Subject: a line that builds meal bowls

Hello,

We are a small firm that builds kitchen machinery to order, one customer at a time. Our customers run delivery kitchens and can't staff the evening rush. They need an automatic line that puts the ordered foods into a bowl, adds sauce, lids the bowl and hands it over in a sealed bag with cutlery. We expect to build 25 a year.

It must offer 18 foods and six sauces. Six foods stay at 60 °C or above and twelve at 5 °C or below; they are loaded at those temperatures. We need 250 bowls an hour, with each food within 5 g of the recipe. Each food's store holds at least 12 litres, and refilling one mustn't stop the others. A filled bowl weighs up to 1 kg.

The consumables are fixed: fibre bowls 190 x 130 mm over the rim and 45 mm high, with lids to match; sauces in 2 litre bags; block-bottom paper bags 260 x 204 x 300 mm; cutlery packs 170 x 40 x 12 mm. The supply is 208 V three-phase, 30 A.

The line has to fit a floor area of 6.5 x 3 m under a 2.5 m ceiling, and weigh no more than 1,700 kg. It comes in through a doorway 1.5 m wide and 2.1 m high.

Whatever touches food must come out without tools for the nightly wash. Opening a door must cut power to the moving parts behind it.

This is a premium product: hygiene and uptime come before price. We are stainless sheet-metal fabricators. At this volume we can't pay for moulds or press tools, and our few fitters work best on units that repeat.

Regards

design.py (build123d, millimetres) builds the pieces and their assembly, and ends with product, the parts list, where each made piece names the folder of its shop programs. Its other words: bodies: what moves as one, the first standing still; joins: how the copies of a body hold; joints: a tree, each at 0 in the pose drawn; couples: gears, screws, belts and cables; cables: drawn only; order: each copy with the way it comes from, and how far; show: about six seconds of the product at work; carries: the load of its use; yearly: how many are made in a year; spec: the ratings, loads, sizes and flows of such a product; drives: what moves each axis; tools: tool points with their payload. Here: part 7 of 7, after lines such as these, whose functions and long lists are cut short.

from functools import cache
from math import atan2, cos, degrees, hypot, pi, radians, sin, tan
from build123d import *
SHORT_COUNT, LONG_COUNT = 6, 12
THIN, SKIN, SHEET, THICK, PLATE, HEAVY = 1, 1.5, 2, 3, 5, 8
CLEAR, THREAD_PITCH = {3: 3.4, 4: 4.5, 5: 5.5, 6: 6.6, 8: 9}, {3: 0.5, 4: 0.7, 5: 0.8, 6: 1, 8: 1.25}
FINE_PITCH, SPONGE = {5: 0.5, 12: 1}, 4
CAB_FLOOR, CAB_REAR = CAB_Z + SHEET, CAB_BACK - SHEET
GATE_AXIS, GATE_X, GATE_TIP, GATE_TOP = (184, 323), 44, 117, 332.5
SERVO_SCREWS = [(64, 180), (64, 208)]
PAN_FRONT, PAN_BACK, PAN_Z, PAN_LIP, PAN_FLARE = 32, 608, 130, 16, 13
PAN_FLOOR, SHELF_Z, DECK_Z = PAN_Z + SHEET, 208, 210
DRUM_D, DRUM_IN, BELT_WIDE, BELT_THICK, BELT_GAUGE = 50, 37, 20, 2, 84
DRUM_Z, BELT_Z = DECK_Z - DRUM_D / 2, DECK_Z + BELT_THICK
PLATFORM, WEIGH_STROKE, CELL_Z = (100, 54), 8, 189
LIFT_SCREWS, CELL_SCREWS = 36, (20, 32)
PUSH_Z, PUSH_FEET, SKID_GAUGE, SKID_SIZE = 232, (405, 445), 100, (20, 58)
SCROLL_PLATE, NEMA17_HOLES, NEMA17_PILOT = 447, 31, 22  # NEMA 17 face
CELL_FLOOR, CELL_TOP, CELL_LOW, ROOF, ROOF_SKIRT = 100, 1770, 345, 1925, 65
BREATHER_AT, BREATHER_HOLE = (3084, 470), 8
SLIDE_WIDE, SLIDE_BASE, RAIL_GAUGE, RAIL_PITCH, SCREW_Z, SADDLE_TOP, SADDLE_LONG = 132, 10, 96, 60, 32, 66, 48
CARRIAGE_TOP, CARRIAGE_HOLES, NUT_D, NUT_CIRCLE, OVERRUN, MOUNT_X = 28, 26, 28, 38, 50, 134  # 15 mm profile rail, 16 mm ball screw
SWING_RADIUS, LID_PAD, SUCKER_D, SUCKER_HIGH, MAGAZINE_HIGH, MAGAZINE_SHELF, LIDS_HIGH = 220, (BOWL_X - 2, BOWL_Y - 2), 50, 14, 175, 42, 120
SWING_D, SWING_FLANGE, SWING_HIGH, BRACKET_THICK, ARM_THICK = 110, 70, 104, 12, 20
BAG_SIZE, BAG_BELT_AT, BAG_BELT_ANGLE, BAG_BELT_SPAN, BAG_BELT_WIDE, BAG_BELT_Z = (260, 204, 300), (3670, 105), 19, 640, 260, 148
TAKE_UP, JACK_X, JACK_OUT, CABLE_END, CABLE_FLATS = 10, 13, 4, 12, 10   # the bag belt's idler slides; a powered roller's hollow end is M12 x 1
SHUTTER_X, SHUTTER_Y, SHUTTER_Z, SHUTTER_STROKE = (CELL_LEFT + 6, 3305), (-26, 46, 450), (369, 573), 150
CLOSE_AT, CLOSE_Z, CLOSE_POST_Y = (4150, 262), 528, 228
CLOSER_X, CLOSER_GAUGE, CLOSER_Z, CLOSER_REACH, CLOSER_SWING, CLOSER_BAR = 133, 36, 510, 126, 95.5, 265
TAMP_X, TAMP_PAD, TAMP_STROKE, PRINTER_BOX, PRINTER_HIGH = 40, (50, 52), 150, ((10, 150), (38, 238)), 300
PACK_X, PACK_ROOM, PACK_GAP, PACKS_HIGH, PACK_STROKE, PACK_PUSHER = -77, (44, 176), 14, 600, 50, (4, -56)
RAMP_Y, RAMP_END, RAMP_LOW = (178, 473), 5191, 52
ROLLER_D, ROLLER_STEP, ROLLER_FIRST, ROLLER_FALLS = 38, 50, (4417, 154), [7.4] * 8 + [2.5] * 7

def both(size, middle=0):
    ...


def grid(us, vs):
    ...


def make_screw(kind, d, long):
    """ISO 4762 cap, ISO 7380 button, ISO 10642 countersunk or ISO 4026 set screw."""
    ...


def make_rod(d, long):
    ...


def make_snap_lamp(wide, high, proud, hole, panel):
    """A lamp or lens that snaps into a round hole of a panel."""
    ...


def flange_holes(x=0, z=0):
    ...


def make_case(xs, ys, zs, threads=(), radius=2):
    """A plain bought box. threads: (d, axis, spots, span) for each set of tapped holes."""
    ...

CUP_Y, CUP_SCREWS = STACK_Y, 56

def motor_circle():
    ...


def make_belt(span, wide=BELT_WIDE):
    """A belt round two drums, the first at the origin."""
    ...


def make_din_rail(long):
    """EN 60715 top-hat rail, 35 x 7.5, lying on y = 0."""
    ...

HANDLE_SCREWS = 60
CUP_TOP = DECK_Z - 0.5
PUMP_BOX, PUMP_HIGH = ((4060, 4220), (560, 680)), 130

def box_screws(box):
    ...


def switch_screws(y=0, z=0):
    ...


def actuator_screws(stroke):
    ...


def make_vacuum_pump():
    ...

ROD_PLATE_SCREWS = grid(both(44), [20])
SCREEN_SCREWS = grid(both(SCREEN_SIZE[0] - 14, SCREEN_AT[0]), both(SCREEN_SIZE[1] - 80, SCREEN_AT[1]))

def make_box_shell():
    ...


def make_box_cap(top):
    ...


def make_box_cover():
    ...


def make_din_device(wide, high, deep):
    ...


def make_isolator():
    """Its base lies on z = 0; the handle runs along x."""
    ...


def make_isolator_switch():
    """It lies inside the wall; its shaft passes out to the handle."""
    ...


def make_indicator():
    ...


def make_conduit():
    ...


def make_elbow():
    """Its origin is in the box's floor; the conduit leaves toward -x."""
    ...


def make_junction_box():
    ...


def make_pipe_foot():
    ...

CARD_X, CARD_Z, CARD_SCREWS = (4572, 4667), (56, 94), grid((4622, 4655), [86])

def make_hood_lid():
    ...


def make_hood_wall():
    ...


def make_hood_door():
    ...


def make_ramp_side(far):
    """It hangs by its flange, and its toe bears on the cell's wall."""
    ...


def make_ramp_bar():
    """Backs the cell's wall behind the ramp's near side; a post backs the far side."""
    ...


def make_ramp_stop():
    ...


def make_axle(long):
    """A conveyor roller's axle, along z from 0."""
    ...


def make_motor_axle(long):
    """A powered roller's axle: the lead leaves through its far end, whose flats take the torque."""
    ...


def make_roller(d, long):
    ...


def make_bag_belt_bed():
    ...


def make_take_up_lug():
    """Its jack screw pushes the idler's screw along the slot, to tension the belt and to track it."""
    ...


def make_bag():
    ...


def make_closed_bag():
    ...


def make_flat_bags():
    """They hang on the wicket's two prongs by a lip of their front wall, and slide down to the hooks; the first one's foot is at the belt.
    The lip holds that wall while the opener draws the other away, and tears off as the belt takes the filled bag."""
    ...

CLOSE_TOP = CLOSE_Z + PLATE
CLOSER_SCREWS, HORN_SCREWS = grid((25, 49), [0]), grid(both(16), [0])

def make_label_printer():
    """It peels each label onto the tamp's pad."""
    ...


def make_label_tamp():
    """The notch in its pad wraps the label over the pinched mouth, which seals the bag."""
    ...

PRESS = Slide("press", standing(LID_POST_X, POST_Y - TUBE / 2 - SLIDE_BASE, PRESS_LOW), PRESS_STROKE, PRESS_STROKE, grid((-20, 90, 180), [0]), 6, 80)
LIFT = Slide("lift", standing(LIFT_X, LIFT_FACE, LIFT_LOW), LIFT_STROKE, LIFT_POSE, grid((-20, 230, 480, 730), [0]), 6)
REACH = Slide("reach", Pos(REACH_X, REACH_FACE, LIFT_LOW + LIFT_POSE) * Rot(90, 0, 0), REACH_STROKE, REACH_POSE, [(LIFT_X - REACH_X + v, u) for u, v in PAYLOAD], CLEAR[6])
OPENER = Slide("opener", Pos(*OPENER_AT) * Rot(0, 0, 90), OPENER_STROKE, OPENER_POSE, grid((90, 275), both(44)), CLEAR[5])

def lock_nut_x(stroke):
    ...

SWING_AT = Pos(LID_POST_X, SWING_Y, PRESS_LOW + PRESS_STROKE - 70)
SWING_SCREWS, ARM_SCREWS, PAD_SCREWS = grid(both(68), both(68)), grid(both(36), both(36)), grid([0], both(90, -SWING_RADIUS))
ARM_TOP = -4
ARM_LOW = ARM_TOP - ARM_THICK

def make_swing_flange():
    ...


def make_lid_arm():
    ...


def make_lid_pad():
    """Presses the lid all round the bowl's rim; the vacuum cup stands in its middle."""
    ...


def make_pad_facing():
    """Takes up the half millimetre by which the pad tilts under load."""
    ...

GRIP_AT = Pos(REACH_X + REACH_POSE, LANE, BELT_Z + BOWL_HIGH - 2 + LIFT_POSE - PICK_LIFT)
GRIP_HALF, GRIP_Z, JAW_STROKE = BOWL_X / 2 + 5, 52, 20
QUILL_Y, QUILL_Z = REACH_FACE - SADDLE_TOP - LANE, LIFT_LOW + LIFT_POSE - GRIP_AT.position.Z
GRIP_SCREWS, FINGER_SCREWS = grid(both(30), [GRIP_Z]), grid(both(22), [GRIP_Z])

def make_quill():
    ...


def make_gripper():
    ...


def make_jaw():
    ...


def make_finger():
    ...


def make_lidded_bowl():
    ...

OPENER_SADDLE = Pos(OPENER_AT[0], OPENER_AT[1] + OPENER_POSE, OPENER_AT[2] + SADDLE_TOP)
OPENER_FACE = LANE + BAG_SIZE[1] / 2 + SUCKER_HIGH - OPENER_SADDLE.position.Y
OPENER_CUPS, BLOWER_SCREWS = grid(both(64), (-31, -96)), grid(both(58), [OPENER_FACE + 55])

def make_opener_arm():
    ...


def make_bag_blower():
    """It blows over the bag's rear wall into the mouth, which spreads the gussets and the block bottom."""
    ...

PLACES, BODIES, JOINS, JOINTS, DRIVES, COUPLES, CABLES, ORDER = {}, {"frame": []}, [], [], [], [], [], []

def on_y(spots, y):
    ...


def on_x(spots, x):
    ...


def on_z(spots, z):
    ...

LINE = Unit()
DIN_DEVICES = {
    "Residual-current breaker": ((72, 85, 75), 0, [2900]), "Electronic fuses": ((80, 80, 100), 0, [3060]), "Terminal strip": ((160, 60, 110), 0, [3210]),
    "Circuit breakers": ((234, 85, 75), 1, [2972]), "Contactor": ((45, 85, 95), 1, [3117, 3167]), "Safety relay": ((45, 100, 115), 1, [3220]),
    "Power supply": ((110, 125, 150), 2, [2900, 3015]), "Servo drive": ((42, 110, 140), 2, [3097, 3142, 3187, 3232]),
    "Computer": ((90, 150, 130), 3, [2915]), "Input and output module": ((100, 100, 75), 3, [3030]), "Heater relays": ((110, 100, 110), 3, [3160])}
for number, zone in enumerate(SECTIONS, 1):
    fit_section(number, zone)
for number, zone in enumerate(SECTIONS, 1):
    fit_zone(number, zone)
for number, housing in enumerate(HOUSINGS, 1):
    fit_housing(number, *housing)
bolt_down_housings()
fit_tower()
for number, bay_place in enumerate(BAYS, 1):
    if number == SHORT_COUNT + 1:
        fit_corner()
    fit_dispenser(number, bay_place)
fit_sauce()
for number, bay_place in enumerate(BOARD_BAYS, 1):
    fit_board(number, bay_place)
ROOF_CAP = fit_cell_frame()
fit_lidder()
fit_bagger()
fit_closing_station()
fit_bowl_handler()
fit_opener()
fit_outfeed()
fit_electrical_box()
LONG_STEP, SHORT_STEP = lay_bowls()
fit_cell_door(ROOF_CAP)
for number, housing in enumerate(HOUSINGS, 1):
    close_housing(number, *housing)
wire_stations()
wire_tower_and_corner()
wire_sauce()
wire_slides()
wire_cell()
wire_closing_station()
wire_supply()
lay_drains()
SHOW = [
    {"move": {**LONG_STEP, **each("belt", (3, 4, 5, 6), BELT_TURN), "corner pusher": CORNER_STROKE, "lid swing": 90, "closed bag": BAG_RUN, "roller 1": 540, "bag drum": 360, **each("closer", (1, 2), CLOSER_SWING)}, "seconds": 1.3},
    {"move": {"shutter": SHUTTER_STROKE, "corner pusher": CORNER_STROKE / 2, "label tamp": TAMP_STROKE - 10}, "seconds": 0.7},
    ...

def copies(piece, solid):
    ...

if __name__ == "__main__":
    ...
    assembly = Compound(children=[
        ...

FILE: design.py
        *copies("Swing actuator flange", make_swing_flange()),  # Swing actuator flange
        *copies("Lid arm", make_lid_arm()),  # Lid arm
        *copies("Lid pad", make_lid_pad()),  # Lid pad
        *copies("Pad facing", make_pad_facing()),  # Pad facing
        *copies("Quill", make_quill()),  # Quill
        *copies("Gripper", make_gripper()),  # Gripper
        *copies("Gripper jaw", make_jaw()),  # Gripper jaw
        *copies("Finger", make_finger()),  # Finger
        *copies("Lidded bowl", make_lidded_bowl()),  # Lidded bowl
        *copies("Vacuum pump", make_vacuum_pump()),  # Vacuum pump
        *copies("Label printer", make_label_printer()),  # Label printer
        *copies("Label tamp", make_label_tamp()),  # Label tamp
        *copies("Bag belt bed", make_bag_belt_bed()),  # Bag belt bed
        *copies("Take-up lug", make_take_up_lug()),  # Take-up lug
        *copies("Belt idler axle", make_axle(BAG_BELT_WIDE + 10)),  # Belt idler axle
        *copies("Belt idler", make_roller(DRUM_D, BAG_BELT_WIDE + 10)),  # Belt idler
        *copies("Drum motor axle", make_motor_axle(BAG_BELT_WIDE + 10)),  # Drum motor axle
        *copies("Drum motor", make_roller(DRUM_D, BAG_BELT_WIDE + 10)),  # Drum motor
        *copies("Roller axle", make_axle(RAMP_Y[1] - RAMP_Y[0])),  # Roller axle
        *copies("Roller", make_roller(ROLLER_D, RAMP_Y[1] - RAMP_Y[0])),  # Roller
        *copies("Motor roller axle", make_motor_axle(RAMP_Y[1] - RAMP_Y[0])),  # Motor roller axle
        *copies("Motor roller", make_roller(ROLLER_D, RAMP_Y[1] - RAMP_Y[0])),  # Motor roller
        *copies("Bag belt", make_belt(BAG_BELT_SPAN, BAG_BELT_WIDE)),  # Bag belt
        *copies("Opener arm", make_opener_arm()),  # Opener arm
        *copies("Bag blower", make_bag_blower()),  # Bag blower
        *copies("Flat bags", make_flat_bags()),  # Flat bags
        *copies("Bag", make_bag()),  # Bag
        *copies("Closed bag", make_closed_bag()),  # Closed bag
        *copies("Pipe foot", make_pipe_foot()),  # Pipe foot
        *copies("Junction box", make_junction_box()),  # Junction box
        *copies("Conduit", make_conduit()),  # Conduit
        *copies("Conduit elbow", make_elbow()),  # Conduit elbow
        *copies("Breather", make_snap_lamp(12, 12, 36, BREATHER_HOLE, THICK)),  # Breather
        *copies("Box shell", make_box_shell()),  # Box shell
        *copies("Box floor", make_box_cap(False)),  # Box floor
        *copies("Box top", make_box_cap(True)),  # Box top
        *copies("Box cover", make_box_cover()),  # Box cover
        *copies("Box rail", make_din_rail(450)),  # Box rail
        *copies("Isolator switch", make_isolator_switch()),  # Isolator switch
        *copies("Isolator handle", make_isolator()),  # Isolator handle
        *copies("Circuit breakers", make_din_device(*DIN_DEVICES["Circuit breakers"][0])),  # Circuit breakers
        *copies("Residual-current breaker", make_din_device(*DIN_DEVICES["Residual-current breaker"][0])),  # Residual-current breaker
        *copies("Electronic fuses", make_din_device(*DIN_DEVICES["Electronic fuses"][0])),  # Electronic fuses
        *copies("Contactor", make_din_device(*DIN_DEVICES["Contactor"][0])),  # Contactor
        *copies("Safety relay", make_din_device(*DIN_DEVICES["Safety relay"][0])),  # Safety relay
        *copies("Terminal strip", make_din_device(*DIN_DEVICES["Terminal strip"][0])),  # Terminal strip
        *copies("Power supply", make_din_device(*DIN_DEVICES["Power supply"][0])),  # Power supply
        *copies("Servo drive", make_din_device(*DIN_DEVICES["Servo drive"][0])),  # Servo drive
        *copies("Computer", make_din_device(*DIN_DEVICES["Computer"][0])),  # Computer
        *copies("Input and output module", make_din_device(*DIN_DEVICES["Input and output module"][0])),  # Input and output module
        *copies("Heater relays", make_din_device(*DIN_DEVICES["Heater relays"][0])),  # Heater relays
        *copies("Voltage indicator", make_indicator()),  # Voltage indicator
        *copies("Voltage indicator lamp", make_rod(26, 3)),  # Voltage indicator lamp
        *copies("Near ramp side", make_ramp_side(False)),  # Near ramp side
        *copies("Far ramp side", make_ramp_side(True)),  # Far ramp side
        *copies("Ramp bar", make_ramp_bar()),  # Ramp bar
        *copies("Ramp stop", make_ramp_stop()),  # Ramp stop
        *copies("Roller driver", make_case(CARD_X, (RAMP_Y[0], RAMP_Y[0] + 60), CARD_Z, [(3, "y", CARD_SCREWS, (RAMP_Y[0], RAMP_Y[0] + 9))])),  # Roller driver
        *copies("Hood lid", make_hood_lid()),  # Hood lid
        *copies("Hood wall", make_hood_wall()),  # Hood wall
        *copies("Hood door", make_hood_door()),  # Hood door
        *copies("Button screw M3x10", make_screw("ISO7380", 3, 10)),  # Button screw M3x10
        *copies("Button screw M3x6", make_screw("ISO7380", 3, 6)),  # Button screw M3x6
        *copies("Button screw M4x10", make_screw("ISO7380", 4, 10)),  # Button screw M4x10
        *copies("Button screw M4x6", make_screw("ISO7380", 4, 6)),  # Button screw M4x6
        *copies("Button screw M4x8", make_screw("ISO7380", 4, 8)),  # Button screw M4x8
        *copies("Button screw M5x10", make_screw("ISO7380", 5, 10)),  # Button screw M5x10
        *copies("Button screw M6x12", make_screw("ISO7380", 6, 12)),  # Button screw M6x12
        *copies("Cap screw M3x18", make_screw("ISO4762", 3, 18)),  # Cap screw M3x18
        *copies("Cap screw M4x16", make_screw("ISO4762", 4, 16)),  # Cap screw M4x16
        *copies("Cap screw M4x25", make_screw("ISO4762", 4, 25)),  # Cap screw M4x25
        *copies("Cap screw M5x12", make_screw("ISO4762", 5, 12)),  # Cap screw M5x12
        *copies("Cap screw M5x16", make_screw("ISO4762", 5, 16)),  # Cap screw M5x16
        *copies("Cap screw M5x20", make_screw("ISO4762", 5, 20)),  # Cap screw M5x20
        *copies("Cap screw M6x12", make_screw("ISO4762", 6, 12)),  # Cap screw M6x12
        *copies("Cap screw M6x20", make_screw("ISO4762", 6, 20)),  # Cap screw M6x20
        *copies("Cap screw M6x30", make_screw("ISO4762", 6, 30)),  # Cap screw M6x30
        *copies("Cap screw M8x16", make_screw("ISO4762", 8, 16)),  # Cap screw M8x16
        *copies("Countersunk screw M3x10", make_screw("ISO10642", 3, 10)),  # Countersunk screw M3x10
        *copies("Countersunk screw M5x20", make_screw("ISO10642", 5, 20)),  # Countersunk screw M5x20
        *copies("Set screw M4x10", make_screw("ISO4026", 4, 10)),  # Set screw M4x10
        *copies("Set screw M5x6", make_screw("ISO4026", 5, 6)),  # Set screw M5x6
    ])

STAINLESS, FERRITIC, ALUMINIUM, ACETAL, STEEL = "stainless steel 304", "stainless steel 430", "aluminium 6061-T6", "acetal (POM)", "stainless steel"
SMOKED = "#2b2c2f clear"


def made(folder, material=STAINLESS, finish=STEEL, **words):
    return {"folder": folder, "material": material, "finish": finish, **words}


def bought(name, finish, grams=None, **words):
    return {"bought": name, "finish": finish, **({"grams": grams} if grams else {}), **words}


def female(d, axis, spots, span):
    points = {"x": on_x, "y": on_y, "z": on_z}[axis]
    return [{"male": False, "d": d, "pitch": THREAD_PITCH[d], "from": a, "to": b} for a, b in zip(points(spots, span[0]), points(spots, span[1]))]

def male(d, low, high, pitch=None):
    return [{"male": True, "d": d, "pitch": pitch or THREAD_PITCH[d], "from": [0, 0, low], "to": [0, 0, high]}]


def axle_threads(long, powered=False):
    return female(6, "z", [(0, 0)], (0, 14)) + (male(CABLE_END, long + 12, long, FINE_PITCH[12]) if powered else female(6, "z", [(0, 0)], (long, long - 14)))


def lock_nut_thread(slide):
    return male(12, lock_nut_x(slide.stroke) + 7, lock_nut_x(slide.stroke), FINE_PITCH[12])


def rail_grams(slide):
    return round(1.45 * (slide.rail[1] - slide.rail[0]))


def foam(grams):
    return bought("two-part polyurethane foam, injected", "yellow foam", grams, material="foam")


CARRIAGE_THREADS = female(4, "z", grid(both(CARRIAGE_HOLES), both(CARRIAGE_HOLES)), (CARRIAGE_TOP, CARRIAGE_TOP - 7.5))


product = {
    "name": "Bowl-building line with lidding and bagging cell",
    "yearly": 25,
    "pieces": {
        "End pan": made("end_pan"),
        "End shelf": made("end_shelf"),
        "End deck": made("end_deck"),
        "End belt": bought("polyurethane food belt 20 x 2, with a hinge lace and pull-out pin (end zone)", "light grey rubber", material="TPU"),
        "Corner pan": made("corner_pan"),
        "Corner shelf": made("corner_shelf"),
        "Corner deck": made("corner_deck"),
        "Corner rail": made("corner_rail"),
        "Corner belt": bought("polyurethane food belt 20 x 2, with a hinge lace and pull-out pin (corner zone)", "light grey rubber", material="TPU"),
        "Stub pan": made("stub_pan"),
        "Stub shelf": made("stub_shelf"),
        "Stub deck": made("stub_deck"),
        "Stub rail": made("stub_rail"),
        "Stub belt": bought("polyurethane food belt 20 x 2, with a hinge lace and pull-out pin (stub zone)", "light grey rubber", material="TPU"),
        "Long pan": made("long_pan"),
        "Long shelf": made("long_shelf"),
        "Long deck": made("long_deck"),
        "Long rail": made("long_rail"),
        "Long belt": bought("polyurethane food belt 20 x 2, with a hinge lace and pull-out pin (long zone)", "light grey rubber", material="TPU"),
        "Cell pan": made("cell_pan"),
        "Cell shelf": made("cell_shelf"),
        "Cell deck": made("cell_deck"),
        "Cell rail": made("cell_rail"),
        "Tray end": made("tray_end"),
        "Joint plate": made("joint_plate"),
        "Tapped joint plate": made("tapped_joint_plate"),
        "Rail corner": made("rail_corner"),
        "Corner stop": made("corner_stop"),
        "Long guide": made("long_guide"),
        "Short-wing guide": made("short_wing_guide"),
        "Anvil rib": made("anvil_rib"),
        "Motor bracket": made("motor_bracket"),
        "Weigh platform": made("weigh_platform"),
        "Paddle": made("paddle"),
        "Clinch nut M6": bought("CLINCH M6", STEEL),
        "Leg": bought("stainless equipment leg 41 x 130 with top plate and adjustable bullet foot, M8", STEEL, 440, threads=female(8, "z", [(0, 0)], (PAN_Z, PAN_Z - 20))),
        "Knob": bought("star knob 38 with stainless stud M6x10", "white plastic", 30, threads=male(6, 0, -10)),
        "Thumb screw M4x6": bought("knurled thumb screw DIN 653 M4x6, stainless", STEEL, 6, material=STAINLESS, threads=male(4, 0, -6)),
        "Idler drum": made("idler_drum"),
        "Drive drum": made("drive_drum"),
        "Bearing block": made("bearing_block", ALUMINIUM, finish="aluminium"),
        "Bearing 6001 inner ring": bought("BEARING 6001", STEEL),
        "Bearing 6001 outer ring": bought("BEARING 6001", STEEL),
        "Belt gearmotor": bought("DC gear motor 42 mm, 24 V 50 W, 20:1, with encoder, IP67", "dark grey paint", 780, threads=female(4, "z", [(x, z - DRUM_Z) for x, z in motor_circle()], (0, 9))),
        "Belt gearmotor shaft": bought("DC gear motor 42 mm, 24 V 50 W, 20:1, with encoder, IP67", STEEL, 28),
        "Bowl sensor": bought("diffuse photoelectric sensor M5 x 0.5, 24 V, IP69K", STEEL, 4, threads=male(5, 0, -32, FINE_PITCH[5])),
        "Weigh actuator": bought("guided stepper linear actuator with CAN drive, 24 V 12 W, 10 mm stroke, sealed", "dark grey paint", 380, threads=female(4, "z", grid(both(LIFT_SCREWS), [0]), (PAN_FLOOR, PAN_FLOOR + 9))),
        "Weigh table": bought("guided stepper linear actuator with CAN drive, 24 V 12 W, 10 mm stroke, sealed", "aluminium", 90, threads=female(3, "z", [(-x, 0) for x in CELL_SCREWS], (CELL_Z, CELL_Z - 7))),
        "Load cell": bought("single-point load cell 5 kg, sealed, with overload stops", "aluminium", 60, threads=female(3, "z", [(x, 0) for x in CELL_SCREWS], (DECK_Z - THICK, DECK_Z - THICK - 9))),
        "Cold housing front": made("cold_housing_front"),
        "Cold duct": made("cold_duct"),
        "Cold housing cover": made("cold_housing_cover"),
        "Hot housing front": made("hot_housing_front"),
        "Hot stiffener": made("hot_stiffener"),
        "Hot housing cover": made("hot_housing_cover"),
        "Sauce housing front": made("sauce_housing_front"),
        "Sauce duct": made("sauce_duct"),
        "Duct lagging": bought("closed-cell elastomer foam sheet 13, self-adhesive, 440 long", "black foam", 105, material="foam"),
        "Board rail": bought("top-hat rail EN 60715, 35 x 7.5 x 200, stainless", STEEL, 70, material=STAINLESS),
        "Sauce housing cover": made("sauce_housing_cover"),
        "Left rib": made("left_rib"),
        "Right rib": made("right_rib"),
        "Valance": made("valance"),
        "Board carrier": bought("PCB carrier 72 x 130 with clip for top-hat rail", "green plastic", 60, material="PA6"),
        "Auger relay": bought("safety relay for two coded switches, three force-guided contacts 6 A, 24 V", "#d8c93a plastic", 130),
        "Station board": made("station_board", "FR4", finish="green"),
        "Station lamp": bought("oblong LED status lamp 24 V 0.5 W, snap-in", "white plastic", 15, material="PC"),
        "Cabinet spine": made("cabinet_spine"),
        "Cabinet liner": made("cabinet_liner"),
        "Cabinet back liner": made("cabinet_back_liner"),
        "Air sleeve": made("air_sleeve"),
        "Drive collar": made("drive_collar"),
        "Air baffle": made("air_baffle"),
        "Cabinet floor tray": made("cabinet_floor_tray"),
        "Chute": made("chute"),
        "Cabinet side": made("cabinet_side"),
        "Cabinet top frame": made("cabinet_top_frame"),
        "Cabinet insulation": foam(400),
        "Cabinet floor insulation": foam(45),
        "Cabinet door insulation": made("cabinet_door_insulation", "foam", finish="yellow foam"),
        "Sunk-pull door insulation": made("sunk_pull_door_insulation", "foam", finish="yellow foam"),
        "Cabinet lid insulation": made("cabinet_lid_insulation", "foam", finish="yellow foam"),
        "Cabinet door gasket": bought("magnetic bellows gasket 9 high, welded to a frame 206 x 485", "black rubber", 140, material="silicone"),
        "Cabinet lid gasket": bought("magnetic bellows gasket 9 high, welded to a frame 206 x 362", "black rubber", 115, material="silicone"),
        "Cabinet door back": made("cabinet_door_back", FERRITIC),
        "Cabinet lid": made("cabinet_lid"),
        "Cabinet lid liner": made("cabinet_lid_liner", FERRITIC),
        "Cabinet sill bar": made("cabinet_sill_bar"),
        "Cabinet door pin": made("cabinet_door_pin"),
        "Cabinet lid pin": made("cabinet_lid_pin"),
        "Sauce spine": made("sauce_spine"),
        "Sauce liner": made("sauce_liner"),
        "Sauce back liner": made("sauce_back_liner"),
        "Sauce floor tray": made("sauce_floor_tray"),
        "Sauce side": made("sauce_side"),
        "Sauce top frame": made("sauce_top_frame"),
        "Sauce insulation": foam(525),
        "Sauce floor insulation": foam(130),
        "Sauce door insulation": made("sauce_door_insulation", "foam", finish="yellow foam"),
        "Sauce lid insulation": made("sauce_lid_insulation", "foam", finish="yellow foam"),
        "Sauce door gasket": bought("magnetic bellows gasket 9 high, welded to a frame 416 x 523", "black rubber", 190, material="silicone"),
        "Sauce lid gasket": bought("magnetic bellows gasket 9 high, welded to a frame 416 x 362", "black rubber", 155, material="silicone"),
        "Sauce door back": made("sauce_door_back", FERRITIC),
        "Sauce lid": made("sauce_lid"),
        "Sauce lid liner": made("sauce_lid_liner", FERRITIC),
        "Sauce sill bar": made("sauce_sill_bar"),
        "Sauce door pin": made("sauce_door_pin"),
        "Sauce lid pin": made("sauce_lid_pin"),
        "Lead bush": bought("nylon snap bush for cables, 16 mm hole", "black plastic", 1, material="PA6"),
        "Shelf bush": bought("nylon snap bush for cables, 26 mm hole", "black plastic", 2, material="PA6"),
        "Harness bush": bought("nylon snap bush for cables, 60 mm hole, 2 to 4 mm sheet", "black plastic", 4, material="PA6", flexible=True),
        "Way bush": bought("nylon snap bush for cables, 80 mm hole", "black plastic", 7, material="PA6", flexible=True),
        "Hopper rest": made("hopper_rest"),
        "Door skin": made("door_skin"),
        "Door skin with sunk pull": made("door_skin_with_sunk_pull"),
        "Left-hung door skin with sunk pull": made("left_hung_door_skin_with_sunk_pull"),
        "Sauce door skin": made("sauce_door_skin"),
        "Pull": made("pull"),
        "Sunk pull": bought("recessed snap-in pull 54 x 108", "white plastic", 25, material="PP"),
        "Door bush": bought("snap-in collar bush for a 6 mm pin, 9 mm hole", "black plastic", 1, material="PA6"),
        "Lid switch": bought("coded magnetic safety switch, two contacts, 24 V, sealed, self-adhesive", "black plastic", 6, material="PA6"),
        "Lid lens": bought("snap-in marker lens 8 mm", "#8fb4ee plastic", 1, material="PC"),
        "Door switch": bought("flat coded magnetic safety switch, two contacts, 24 V, sealed, self-adhesive", "black plastic", 10),
        "Switch magnet": bought("snap-in coded magnet for a safety switch, for 1 to 1.5 mm sheet", "black plastic", 2, material="PA6"),
        "Gate servo": bought("sealed geared servo 24 V 8 W, 1.8 N m stall", "black plastic", 65, threads=female(3, "z", SERVO_SCREWS, (CAB_FLOOR, CAB_FLOOR + 6))),
        "Gate horn": bought("sealed geared servo 24 V 8 W, 1.8 N m stall", "aluminium", 5, threads=female(3, "x", grid(both(11, GATE_AXIS[0]), GATE_AXIS[1:]), (GATE_X, GATE_X + 5.5))),
        "Gate": made("gate"),
        "Gate seal": made("gate_seal", "silicone", finish="#3a6fd0 rubber"),
        "Heater": bought("enclosed fan heater 208 V 250 W, 40 m3/h, insulated and earthed, with thermostat and thermal fuse", STEEL, 900),
        "Probe": bought("screw-in NTC temperature probe M4", STEEL, 4, threads=male(4, 0, -8)),
        "Feeder gearmotor": bought("DC gear motor NEMA 23, 24 V 60 W, 50:1, with encoder, IP67", "dark grey paint", 1650, threads=female(5, "z", flange_holes(), (0, 12))),
        "Feeder gearmotor shaft": bought("DC gear motor NEMA 23, 24 V 60 W, 50:1, with encoder, IP67", STEEL, 52),
        "Dog": made("dog"),
        "Drive pin": made("drive_pin"),
        "Motor flange": made("motor_flange", ALUMINIUM, finish="aluminium"),
        "Lip seal": bought("rotary shaft seal 22 x 38 x 7, FKM", "black rubber", 8, material="rubber FKM"),
        "Hopper shell": made("hopper_shell"),
        "Hopper front": made("hopper_front"),
        "Hopper rear": made("hopper_rear"),
        "Spout": made("spout"),
        "Spout liner": made("spout_liner", ACETAL, finish="white plastic"),
        "Spout flap": made("spout_flap", "silicone", finish="#3a6fd0 rubber"),
        "Flap ring": made("flap_ring"),
        "Auger bush": made("auger_bush", ACETAL, finish="white plastic"),
        "Auger hub": made("auger_hub", "stainless steel 316"),
        "Auger coil": made("auger_coil", "stainless steel 316"),
        "Cross pin": bought("stainless detent pin 6 x 44 with two spring balls", STEEL, 10, material=STAINLESS),
        "Bowl": bought("moulded fibre bowl 190 x 130 x 45", "white plastic", 30, material="card", prop=True),
        "Lane cap": made("lane_cap", "PC", finish="white plastic"),
        "Skid": made("skid"),
        "Short skid": made("short_skid"),
        "Tub": made("tub"),
        "Drain cock": bought("stainless weld-on ball cock DN15", STEEL, 190, material=STAINLESS),
        "Drain elbow": bought("stainless weld-on drain elbow 24 with hose tail", STEEL, 70, material=STAINLESS),
        "Tub end": made("tub_end"),
        "Short-wing guard": made("short_wing_guard"),
        "First guard": made("first_guard"),
        "Long guard": made("long_guard"),
        "Last guard": made("last_guard"),
        "Guard corner": made("guard_corner"),
        "Nut M5": bought("ISO4032 M5", STEEL),
        "Nut M8": bought("ISO4032 M8", STEEL),
        "Thin nut M12": bought("ISO4035 M12x1", STEEL),
        "Earth lug": bought("toothed ring terminal M5 for an earth wire, tinned", STEEL, 2, material="copper"),
        "Stud M5x12": bought("STUD M5x12", STEEL),
        "Feed pusher": bought("guided electric rod actuator with CAN drive, 24 V 30 W, 160 mm stroke", "aluminium", 920),
        "Feed pusher rod": bought("guided electric rod actuator with CAN drive, 24 V 30 W, 160 mm stroke", STEEL, 270, threads=female(3, "y", grid(both(44), [PUSH_Z]), (0, 10))),
        "Corner pusher": bought("guided electric rod actuator with CAN drive, 24 V 30 W, 250 mm stroke", "aluminium", 1100),
        "Corner pusher rod": bought("guided electric rod actuator with CAN drive, 24 V 30 W, 250 mm stroke", STEEL, 360, threads=female(3, "y", grid(both(44), [PUSH_Z]), (0, 10))),
        "Cup actuator": bought("stepper linear actuator with CAN drive and hollow rod, 24 V 20 W, 115 mm stroke", "black paint", 450, threads=female(4, "z", grid(both(CUP_SCREWS), [0]), (PAN_FLOOR, PAN_FLOOR + 8))),
        "Cup actuator rod": bought("stepper linear actuator with CAN drive and hollow rod, 24 V 20 W, 115 mm stroke", STEEL, 100, threads=female(6, "z", [(0, 0)], (CUP_TOP - SUCKER_HIGH, CUP_TOP - SUCKER_HIGH - 10))),
        "Vacuum cup 50": bought("food-grade vacuum cup 50 with M6 stud", "#3a6fd0 rubber", 12, material="silicone", threads=male(6, 0, -6)),
        "Supply gland": bought("snap-in cable gland 32 with strain relief", "black plastic", 30, material="PA6"),
        "Tower near side": made("tower_near_side"),
        "Tower far side": made("tower_far_side"),
        "Tower front": made("tower_front"),
        "Tower roof": made("tower_roof"),
        "Tower door": made("tower_door"),
        "Scroll plate": made("scroll_plate"),
        "Stack guide": made("stack_guide"),
        "Scroll": made("scroll", ACETAL, finish="white plastic"),
        "Scroll stepper": bought("closed-loop stepper motor NEMA 17 with CAN drive, 24 V 15 W", "dark grey paint", 240, threads=female(3, "z", grid(both(NEMA17_HOLES), both(NEMA17_HOLES)), (0, 8))),
        "Scroll stepper shaft": bought("closed-loop stepper motor NEMA 17 with CAN drive, 24 V 15 W", STEEL, 9),
        "Tower lens": bought("round LED status lamp 24 V 0.3 W, snap-in", "#8fb4ee plastic", 3, material="PC"),
        "Blanking plug": bought("snap-in blanking plug 12", "light grey plastic", 3, material="PA6"),
        "Short keeper": made("short_keeper", FERRITIC),
        "Long keeper": made("long_keeper", FERRITIC),
        "Door keeper": made("door_keeper", FERRITIC),
        "Magnetic catch": bought("magnetic catch 30 N, self-adhesive", "white plastic", 20, material="ABS"),
        "Handle": bought("closed door handle 88 with two M4 inserts", "white plastic", 45, material="PA6", threads=female(4, "y", grid([0], both(HANDLE_SCREWS)), (0, -8))),
        "Bowl stack": bought("sleeve of 80 nested fibre bowls", "white plastic", 2400, material="card", prop=True),
        "Tower hinge pin half": bought("stainless weld-on lift-off hinge 16 x 84", "#e9e9eb paint", 82, material=STAINLESS),
        "Tower hinge socket half": bought("stainless weld-on lift-off hinge 16 x 84", "#e9e9eb paint", 60, material=STAINLESS),
        "Cell hinge pin half": bought("stainless weld-on lift-off hinge 40 x 190", STEEL, 1250, material=STAINLESS),
        "Cell hinge socket half": bought("stainless weld-on lift-off hinge 40 x 190", STEEL, 930, material=STAINLESS),
        "Hood hinge pin half": bought("stainless weld-on lift-off flag hinge 16 x 50", STEEL, 58, material=STAINLESS),
        "Hood hinge socket half": bought("stainless weld-on lift-off flag hinge 16 x 50", STEEL, 45, material=STAINLESS),
        "Corner wall": made("corner_wall"),
        "Corner facet": made("corner_facet"),
        "Corner filler": made("corner_filler"),
        "Corner back": made("corner_back"),
        "Corner hatch": made("corner_hatch"),
        "Corner lid": made("corner_lid"),
        "Lid tab": made("lid_tab"),
        "Corner floor": made("corner_floor"),
        "Visor": made("visor"),
        "Button plate": made("button_plate", "PC", finish="white plastic"),
        "Stop button": bought("emergency stop button 22 mm, 2 NC, 24 V", "#d3202a plastic", 60, material="PA6"),
        "Green button": bought("lit push button 22 mm, 24 V, green", "#2c9a55 plastic", 30, material="PA6"),
        "Yellow button": bought("lit push button 22 mm, 24 V, yellow", "#d8c93a plastic", 30, material="PA6"),
        "Cooler": bought("cassette refrigeration unit R290, 208 V 700 W, with fan, condensate evaporator, thermostat and overload protector", "dark grey paint", 42000),
        "Apron": made("apron"),
        "Pump plate": made("pump_plate"),
        "Rack rod": made("rack_rod"),
        "Sauce pump": bought("peristaltic pump with geared stepper motor and CAN drive, 24 V 40 W", "black plastic", 620),
        "Sauce pump rotor": bought("peristaltic pump with geared stepper motor and CAN drive, 24 V 40 W", "white plastic", 40),
        "Sauce bag": bought("2 litre sauce bag on its hanger", "#c9803a plastic", 2000, material="LDPE", prop=True),
        "Nozzle block": made("nozzle_block", ACETAL, finish="white plastic"),
        "Cell floor": made("cell_floor"),
        "Levelling foot": bought("stainless levelling foot 60 with M8 stud", STEEL, 420, threads=male(8, 0, HEAVY)),
        "Lift post": made("lift_post"),
        "Lid post": made("lid_post"),
        "Back post": made("back_post"),
        "Ramp post": made("ramp_post"),
        "Corner post": made("corner_post"),
        "Tie": made("tie"),
        "Header": made("header"),
        "Roof prop": made("roof_prop"),
        "Hinge tube": made("hinge_tube"),
        "Hinge sleeve": made("hinge_sleeve"),
        "Lower pipe": made("lower_pipe"),
        "Wicket post": made("wicket_post"),
        "Upper pipe": made("upper_pipe"),
        "Opener stand": made("opener_stand"),
        "Plinth": made("plinth"),
        "Sill": made("sill"),
        "Lower right wall": made("lower_right_wall"),
        "Upper right wall": made("upper_right_wall"),
        "Door catch": bought("snap-in magnetic door catch 40 N with stainless face", STEEL, 25),
        "Bag sensor": bought("snap-in diffuse photoelectric sensor 24 V", "white plastic", 5),
        "Cell left wall": made("cell_left_wall"),
        "Shutter": made("shutter"),
        "Shutter actuator": bought("guided electric rod actuator with CAN drive, 24 V 15 W, 150 mm stroke, 50 N at most, self-locking", "aluminium", 820, threads=female(4, "y", actuator_screws(SHUTTER_STROKE), (0, 9))),
        "Shutter actuator rod": bought("guided electric rod actuator with CAN drive, 24 V 15 W, 150 mm stroke, 50 N at most, self-locking", STEEL, 260, threads=female(4, "z", ROD_PLATE_SCREWS, (0, 10))),
        "Cell back": made("cell_back", finish="#55565a paint"),
        "Cell ceiling": made("cell_ceiling"),
        "Box shelf": made("box_shelf"),
        "Post foot": made("post_foot"),
        "Bag magazine": made("bag_magazine"),
        "Utensil chute": made("utensil_chute"),
        "Utensil blade": made("utensil_blade"),
        "Utensil actuator": bought("guided electric rod actuator with CAN drive, 24 V 15 W, 50 mm stroke, 50 N at most, self-locking", "aluminium", 520, threads=female(4, "y", actuator_screws(PACK_STROKE), (0, 9))),
        "Utensil actuator rod": bought("guided electric rod actuator with CAN drive, 24 V 15 W, 50 mm stroke, 50 N at most, self-locking", STEEL, 160, threads=female(4, "z", ROD_PLATE_SCREWS, (0, 10))),
        "Closing post": made("closing_post"),
        "Closing shelf": made("closing_shelf"),
        "Closer arm": made("closer_arm"),
        "Closer bar": made("closer_bar"),
        "Closer servo": bought("sealed geared servo with CAN drive, 24 V 15 W, 4 N m stall", "black plastic", 130, threads=female(4, "z", CLOSER_SCREWS, (CLOSE_Z - CLOSER_Z, CLOSE_Z - CLOSER_Z - 7))),
        "Closer horn": bought("sealed geared servo with CAN drive, 24 V 15 W, 4 N m stall", "aluminium", 11, threads=female(4, "x", HORN_SCREWS, (PLATE, 12.5))),
        "Roof box": made("roof_box", finish="#55565a paint"),
        "Roof trunk": made("roof_trunk"),
        "Roof cap": made("roof_cap"),
        "Cell door": made("cell_door"),
        "Door stile": made("door_stile"),
        "Door rib": made("door_rib"),
        "Door brace": made("door_brace"),
        "Door interlock": bought("coded safety door switch, two channels, 24 V", "#d8c93a plastic", 70, threads=female(4, "x", switch_screws(), (0, 10))),
        "Interlock key": bought("coded magnet for a door switch, self-adhesive", "#d8c93a plastic", 20),
        "Small pane": made("small_pane", "PC", finish=SMOKED),
        "Notched pane": made("notched_pane", "PC", finish=SMOKED),
        "Upper narrow pane": made("upper_narrow_pane", "PC", finish=SMOKED),
        "Lower narrow pane": made("lower_narrow_pane", "PC", finish=SMOKED),
        "Hood pane": made("hood_pane", "PC", finish=SMOKED),
        "Upper wrapped pane": made("upper_wrapped_pane", "PC", finish=SMOKED),
        "Lower wrapped pane": made("lower_wrapped_pane", "PC", finish=SMOKED),
        "Touch screen": bought("17 inch touch monitor, panel mount, 24 V 25 W", "black plastic", 3200, threads=female(3, "z", SCREEN_SCREWS, (0, 5))),
        "Touch screen glass": bought("17 inch touch monitor, panel mount, 24 V 25 W", "#33343a plastic", 370, material="glass"),
        "Stack light foot": bought("LED stack light 60 mm, 24 V 4 W, snap-in foot", "black plastic", 50),
        "Stack light black tier": bought("LED stack light 60 mm, 24 V 4 W, snap-in foot", "black plastic", 80),
        "Stack light white tier": bought("LED stack light 60 mm, 24 V 4 W, snap-in foot", "white plastic", 80),
        "Stack light blue tier": bought("LED stack light 60 mm, 24 V 4 W, snap-in foot", "#2f6fe8 plastic", 80),
        "Press base": made("press_base", ALUMINIUM, finish="aluminium"),
        "Press rail": bought("profile rail 15 for 150 mm of travel, with sealed long carriage for 150 N m of pitch", STEEL, rail_grams(PRESS)),
        "Press carriage": bought("profile rail 15 for 150 mm of travel, with sealed long carriage for 150 N m of pitch", STEEL, 260, threads=CARRIAGE_THREADS),
        "Press ball screw": bought("ball screw 16 x 10, cut to length, ends machined, with flanged nut", STEEL, 430, threads=lock_nut_thread(PRESS)),
        "Lift base": made("lift_base", ALUMINIUM, finish="aluminium"),
        "Lift rail": bought("profile rail 15, cut to length, with sealed carriage", STEEL, rail_grams(LIFT)),
        "Carriage": bought("profile rail 15, cut to length, with sealed carriage", STEEL, 180, threads=CARRIAGE_THREADS),
        "Lift ball screw": bought("ball screw 16 x 10, cut to length, ends machined, with flanged nut", STEEL, 1210, threads=lock_nut_thread(LIFT)),
        "Ball nut": bought("ball screw 16 x 10, cut to length, ends machined, with flanged nut", STEEL, 190),
        "Reach base": made("reach_base", ALUMINIUM, finish="aluminium"),
        "Reach rail": bought("profile rail 15, cut to length, with sealed carriage", STEEL, rail_grams(REACH)),
        "Reach ball screw": bought("ball screw 16 x 10, cut to length, ends machined, with flanged nut", STEEL, 800, threads=lock_nut_thread(REACH)),
        "Opener base": made("opener_base", ALUMINIUM, finish="aluminium"),
        "Opener rail": bought("profile rail 15, cut to length, with sealed carriage", STEEL, rail_grams(OPENER)),
        "Opener ball screw": bought("ball screw 16 x 10, cut to length, ends machined, with flanged nut", STEEL, 600, threads=lock_nut_thread(OPENER)),
        "Saddle": made("saddle", ALUMINIUM, finish="aluminium"),
        "Screw block": made("screw_block", ALUMINIUM, finish="aluminium"),
        "Thrust block": made("thrust_block", ALUMINIUM, finish="aluminium"),
        "Thrust cap": made("thrust_cap"),
        "Bearing 3201 inner ring": bought("sealed double-row angular-contact ball bearing 3201, 12 x 32 x 15.9", STEEL, 22),
        "Bearing 3201 outer ring": bought("sealed double-row angular-contact ball bearing 3201, 12 x 32 x 15.9", STEEL, 36),
        "Drip tray": made("drip_tray"),
        "Servo mount": made("servo_mount", ALUMINIUM, finish="aluminium"),
        "Limit sensor": bought("inductive limit sensor M5 x 0.5, 1.5 mm range, 24 V", STEEL, 4, threads=male(5, 0, -32, FINE_PITCH[5])),
        "End bumper": bought("rubber end stop 12 x 18, self-adhesive", "black rubber", 2, material="rubber NBR"),
        "Dowel 4x12": bought("ISO2338 4x12", STEEL),
        "Coupling": bought("clamp-hub bellows coupling 10 / 14", "aluminium", 55),
        "Braked servo": bought("AC servo motor 60 mm, 208 V 400 W, absolute encoder, 24 V power-off brake", "black paint", 1600),
        "Braked servo shaft": bought("AC servo motor 60 mm, 208 V 400 W, absolute encoder, 24 V power-off brake", STEEL, 85),
        "Servo": bought("AC servo motor 60 mm, 208 V 200 W, absolute encoder", "black paint", 850),
        "Servo shaft": bought("AC servo motor 60 mm, 208 V 200 W, absolute encoder", STEEL, 85),
        "Magazine plate": made("magazine_plate"),
        "Magazine shelf": made("magazine_shelf"),
        "Magazine rod": made("magazine_rod"),
        "Lid stack": bought("sleeve of 60 nested lids", "white plastic", 600, material="card", prop=True),
        "Swing bracket": made("swing_bracket"),
        "Swing actuator": bought("rotary servo actuator 110 mm with cross-roller output bearing for 150 N m of tilt, CAN drive and encoder, 24 V 60 W, 6 N m", "black paint", 2100, threads=female(5, "z", SWING_SCREWS, (BRACKET_THICK, BRACKET_THICK + 10))),
        "Swing actuator flange": bought("rotary servo actuator 110 mm with cross-roller output bearing for 150 N m of tilt, CAN drive and encoder, 24 V 60 W, 6 N m", "aluminium", 420, threads=female(6, "z", ARM_SCREWS, (ARM_TOP, ARM_TOP + 12))),
        "Lid arm": made("lid_arm", ALUMINIUM, finish="aluminium"),
        "Lid pad": made("lid_pad", ALUMINIUM, finish="aluminium"),
        "Pad facing": made("pad_facing", "silicone", finish="#3a6fd0 rubber"),
        "Quill": made("quill", ALUMINIUM, finish="aluminium"),
        "Gripper": bought("servo gripper actuator with one moving jaw and CAN drive, 24 V 15 W, 20 mm stroke", "black paint", 620, threads=female(5, "y", GRIP_SCREWS, (QUILL_Y - SLIDE_BASE, QUILL_Y - SLIDE_BASE - 10)) + female(4, "x", FINGER_SCREWS, (-GRIP_HALF, 8 - GRIP_HALF))),
        "Gripper jaw": bought("servo gripper actuator with one moving jaw and CAN drive, 24 V 15 W, 20 mm stroke", "aluminium", 75, threads=female(4, "x", FINGER_SCREWS, (GRIP_HALF, GRIP_HALF - 8))),
        "Finger": made("finger"),
        "Lidded bowl": bought("filled fibre bowl with its lid", "white plastic", 120, material="card", prop=True),
        "Vacuum pump": bought("diaphragm vacuum pump with intake filter, liquid trap and three valves, 24 V 60 W", "dark grey paint", 3500, threads=female(5, "z", box_screws(PUMP_BOX), (CELL_FLOOR, CELL_FLOOR + 10))),
        "Label printer": bought("label printer with its tamp on a stepper linear actuator, 24 V 70 W, 150 mm stroke", "dark grey paint", 5200, threads=female(5, "z", box_screws(PRINTER_BOX), (CLOSE_TOP, CLOSE_TOP + 10))),
        "Label tamp": bought("label printer with its tamp on a stepper linear actuator, 24 V 70 W, 150 mm stroke", "aluminium", 280),
        "Bag belt bed": made("bag_belt_bed"),
        "Take-up lug": made("take_up_lug"),
        "Belt idler axle": bought("stainless conveyor roller 50 x 270 with sealed bearings", STEEL, 300, threads=axle_threads(BAG_BELT_WIDE + 10)),
        "Belt idler": bought("stainless conveyor roller 50 x 270 with sealed bearings", STEEL, 650),
        "Drum motor axle": bought("drum motor 50 x 270, 24 V 35 W", STEEL, 480, threads=axle_threads(BAG_BELT_WIDE + 10, True)),
        "Drum motor": bought("drum motor 50 x 270, 24 V 35 W", STEEL, 800),
        "Roller axle": bought("stainless conveyor roller 38 x 295 with sealed bearings", STEEL, 250, threads=axle_threads(RAMP_Y[1] - RAMP_Y[0])),
        "Roller": bought("stainless conveyor roller 38 x 295 with sealed bearings", STEEL, 420),
        "Motor roller axle": bought("motor roller 38 x 295, 24 V 30 W", STEEL, 520, threads=axle_threads(RAMP_Y[1] - RAMP_Y[0], True)),
        "Motor roller": bought("motor roller 38 x 295, 24 V 30 W", STEEL, 600),
        "Bag belt": bought("polyurethane food belt 260 x 2, spliced to length", "dark grey rubber", material="TPU"),
        "Opener arm": made("opener_arm"),
        "Bag blower": bought("radial blower 97 mm with slot nozzle, 24 V 30 W", "black plastic", 220, material="PBT-GF30"),
        "Flat bags": bought("100 flat block-bottom paper bags on their wire wicket", "#b9b7b2 paint", 3500, material="card", prop=True),
        "Bag": bought("paper bag 260 x 204 x 300, opened", "#b9b7b2 paint", 45, material="card", prop=True),
        "Closed bag": bought("paper bag with an order, pinched shut and sealed by its label", "#b9b7b2 paint", 1500, material="card", prop=True),
        "Pipe foot": made("pipe_foot"),
        "Junction box": bought("die-cast junction box with terminals, clamp hubs for a 42 pipe and a 36 conduit", "#8c8d90 paint", 1100),
        "Conduit": bought("liquid-tight flexible conduit 36", "#d9d9db plastic", 330, material="PVC"),
        "Conduit elbow": bought("snap-in 90 degree conduit fitting with clamp nut", "black plastic", 110, material="PA6"),
        "Breather": bought("snap-in breather and drain plug for an enclosure, 8 mm hole", "black plastic", 4, material="PA6"),
        "Box shell": made("box_shell"),
        "Box floor": made("box_floor"),
        "Box top": made("box_top"),
        "Box cover": made("box_cover"),
        "Box rail": bought("top-hat rail EN 60715, 35 x 7.5 x 450, stainless", STEEL, 155, material=STAINLESS),
        "Isolator switch": bought("load-break isolator, 3 poles, 40 A", "dark grey plastic", 400, threads=female(3, "z", grid(both(100), [0]), (-SKIN, -SKIN - 8))),
        "Isolator handle": bought("lockable isolator handle", "#2a2b2e plastic", 70),
        "Circuit breakers": bought("circuit breakers 208 V, 13 poles: a three-pole 30 A main and five two-pole branches of 16 A and 10 A", "light grey plastic", 1560),
        "Residual-current breaker": bought("residual-current breaker type B, four poles, 40 A, 30 mA", "light grey plastic", 450),
        "Electronic fuses": bought("electronic fuses for 24 V, 20 channels set from 1 to 10 A", "light grey plastic", 520),
        "Contactor": bought("safety contactor, 3 poles 25 A, 24 V coil", "light grey plastic", 480),
        "Safety relay": bought("safety relay for two zones, four two-channel inputs, manual reset, 24 V", "light grey plastic", 320),
        "Terminal strip": bought("strip of 30 three-level terminals with earth bar", "light grey plastic", 750),
        "Power supply": bought("power supply 208 V to 24 V 40 A, 960 W", "light grey plastic", 1900),
        "Servo drive": bought("servo drive 208 V 400 W, 8.5 A peak, safe torque off, brake output", "light grey plastic", 800),
        "Computer": bought("fanless industrial computer with CAN and EtherCAT, 24 V 35 W", "light grey plastic", 1500),
        "Input and output module": bought("module of 32 inputs and 16 outputs, 24 V", "light grey plastic", 320),
        "Heater relays": bought("six solid-state relays 208 V 5 A on a heat sink", "light grey plastic", 900),
        "Voltage indicator": bought("three-phase voltage indicator 208 V, snap-in", "#4d5654 plastic", 150),
        "Voltage indicator lamp": bought("three-phase voltage indicator 208 V, snap-in", "#8ff0b4 plastic", 2),
        "Near ramp side": made("near_ramp_side"),
        "Far ramp side": made("far_ramp_side"),
        "Ramp bar": made("ramp_bar"),
        "Ramp stop": made("ramp_stop"),
        "Roller driver": bought("sealed driver for two motor rollers, 24 V 5 A", "black plastic", 180, threads=female(3, "y", CARD_SCREWS, (RAMP_Y[0], RAMP_Y[0] + 9))),
        "Hood lid": made("hood_lid"),
        "Hood wall": made("hood_wall"),
        "Hood door": made("hood_door"),
        "Button screw M3x10": bought("ISO7380 M3x10", STEEL),
        "Button screw M3x6": bought("ISO7380 M3x6", STEEL),
        "Button screw M4x10": bought("ISO7380 M4x10", STEEL),
        "Button screw M4x6": bought("ISO7380 M4x6", STEEL),
        "Button screw M4x8": bought("ISO7380 M4x8", STEEL),
        "Button screw M5x10": bought("ISO7380 M5x10", STEEL),
        "Button screw M6x12": bought("ISO7380 M6x12", STEEL),
        "Cap screw M3x18": bought("ISO4762 M3x18", STEEL),
        "Cap screw M4x16": bought("ISO4762 M4x16", STEEL),
        "Cap screw M4x25": bought("ISO4762 M4x25", STEEL),
        "Cap screw M5x12": bought("ISO4762 M5x12", STEEL),
        "Cap screw M5x16": bought("ISO4762 M5x16", STEEL),
        "Cap screw M5x20": bought("ISO4762 M5x20", STEEL),
        "Cap screw M6x12": bought("ISO4762 M6x12", STEEL),
        "Cap screw M6x20": bought("ISO4762 M6x20", STEEL),
        "Cap screw M6x30": bought("ISO4762 M6x30", STEEL),
        "Cap screw M8x16": bought("ISO4762 M8x16", STEEL),
        "Countersunk screw M3x10": bought("ISO10642 M3x10", STEEL),
        "Countersunk screw M5x20": bought("ISO10642 M5x20", STEEL),
        "Set screw M4x10": bought("ISO4026 M4x10", STEEL),
        "Set screw M5x6": bought("ISO4026 M5x6", STEEL),
    },
    "bodies": BODIES,
    "joins": JOINS,
    "joints": JOINTS,
    "drives": DRIVES,
    "couples": COUPLES,
    "tools": [{"on": "Gripper-1", "at": LINE.at(GRIP_AT).point(0, 0, 0), "payload_kg": 1},
              {"on": "Lid pad-1", "at": LINE.at(SWING_AT).point(0, -SWING_RADIUS, ARM_LOW - SUCKER_HIGH), "payload_kg": 0.1},
              {"on": "Opener arm-1", "at": LINE.at(OPENER_SADDLE).point(0, OPENER_FACE - SUCKER_HIGH, OPENER_CUPS[0][1]), "payload_kg": 0.1}],
    # Supply: 208 V three-phase, 30 A: inlet gland, pipe, junction box, conduit, isolator, 30 mA residual-current breaker, circuit breakers. Earth runs to the terminal strip's bar, to a stud in the box and one in the hot housing, and on in every mains cable.
    # 208 V, unswitched: the logic supply; the cooler (700 W) through the terminal strip; six fan heaters (250 W each) behind the housing's front, each from its solid-state relay, which the output module switches by the probe's reading.
    # 208 V through both contactors: the drive supply and four servo drives (8.5 A peak each), which the computer commands by EtherCAT. One hybrid cable a servo carries power, encoder and, on press and lift, the 24 V brake.
    # Both 24 V supplies pass the electronic fuses, and leave by the terminal strip; each lead's fuse is set to its wire.
    # 24 V logic, 40 A, first supply: computer, input and output module, safety relay, screen, stack light, buttons, printer, the eight limit sensors, the cell's two bowl sensors, and, at 2 A a housing, the boards' controllers, lamps, sensors and auger relays.
    # 24 V drive, 40 A, second supply: five feeds at 10 A, one a housing, each with its own bus from board to board; only CAN crosses a seam. The computer runs two feeders a housing at most. The tower's drives (5 A) and the six pumps (10 A) have feeds of their own.
    #     A station's board: one bridge for the auger (2.5 A, limited at 3.2) and one for the zone's belt (2.1 A), with both encoders; gate servo; weigh lift on CAN; load cell; probe; lamp; bowl sensor.
    #     A station's auger relay watches both contacts of the coded switches of door and lid, breaks both of the auger's leads and the gate servo's supply, and tells the board.
    #     On CAN with their own drivers: four scroll steppers, cup actuator and feed pusher (the tower's feed), corner pusher (board of station 6), six pumps, and from the terminal strip
    #     swing actuator, gripper, shutter, closers, utensil pusher, label tamp, blower, vacuum pump and the driver of drum motor and motor roller. None of the cell's pushes with more than 100 N.
    # The stop button and the switches of cell door and hood go to the safety relay in two channels. It drops both contactors, which cuts every drive and sets the brakes; cooling and heating stay on.
    # The relay's second zone holds the four servo drives in safe torque off, with their brakes set, until the shutter's switch says that it is down.
    "cables": CABLES,
    "order": ORDER,
    "show": SHOW,
    "carries": [{"on": [f"Hopper shell-{SHORT_COUNT + 2}"], "newtons": 120}],
    "spec": {"size": [5830, 2670, 2230], "grams": 1460000,
             "volts": 208, "watts": 5500, "hot": {f"Heater-{k}": 85 for k in range(1, SHORT_COUNT + 1)}},
}
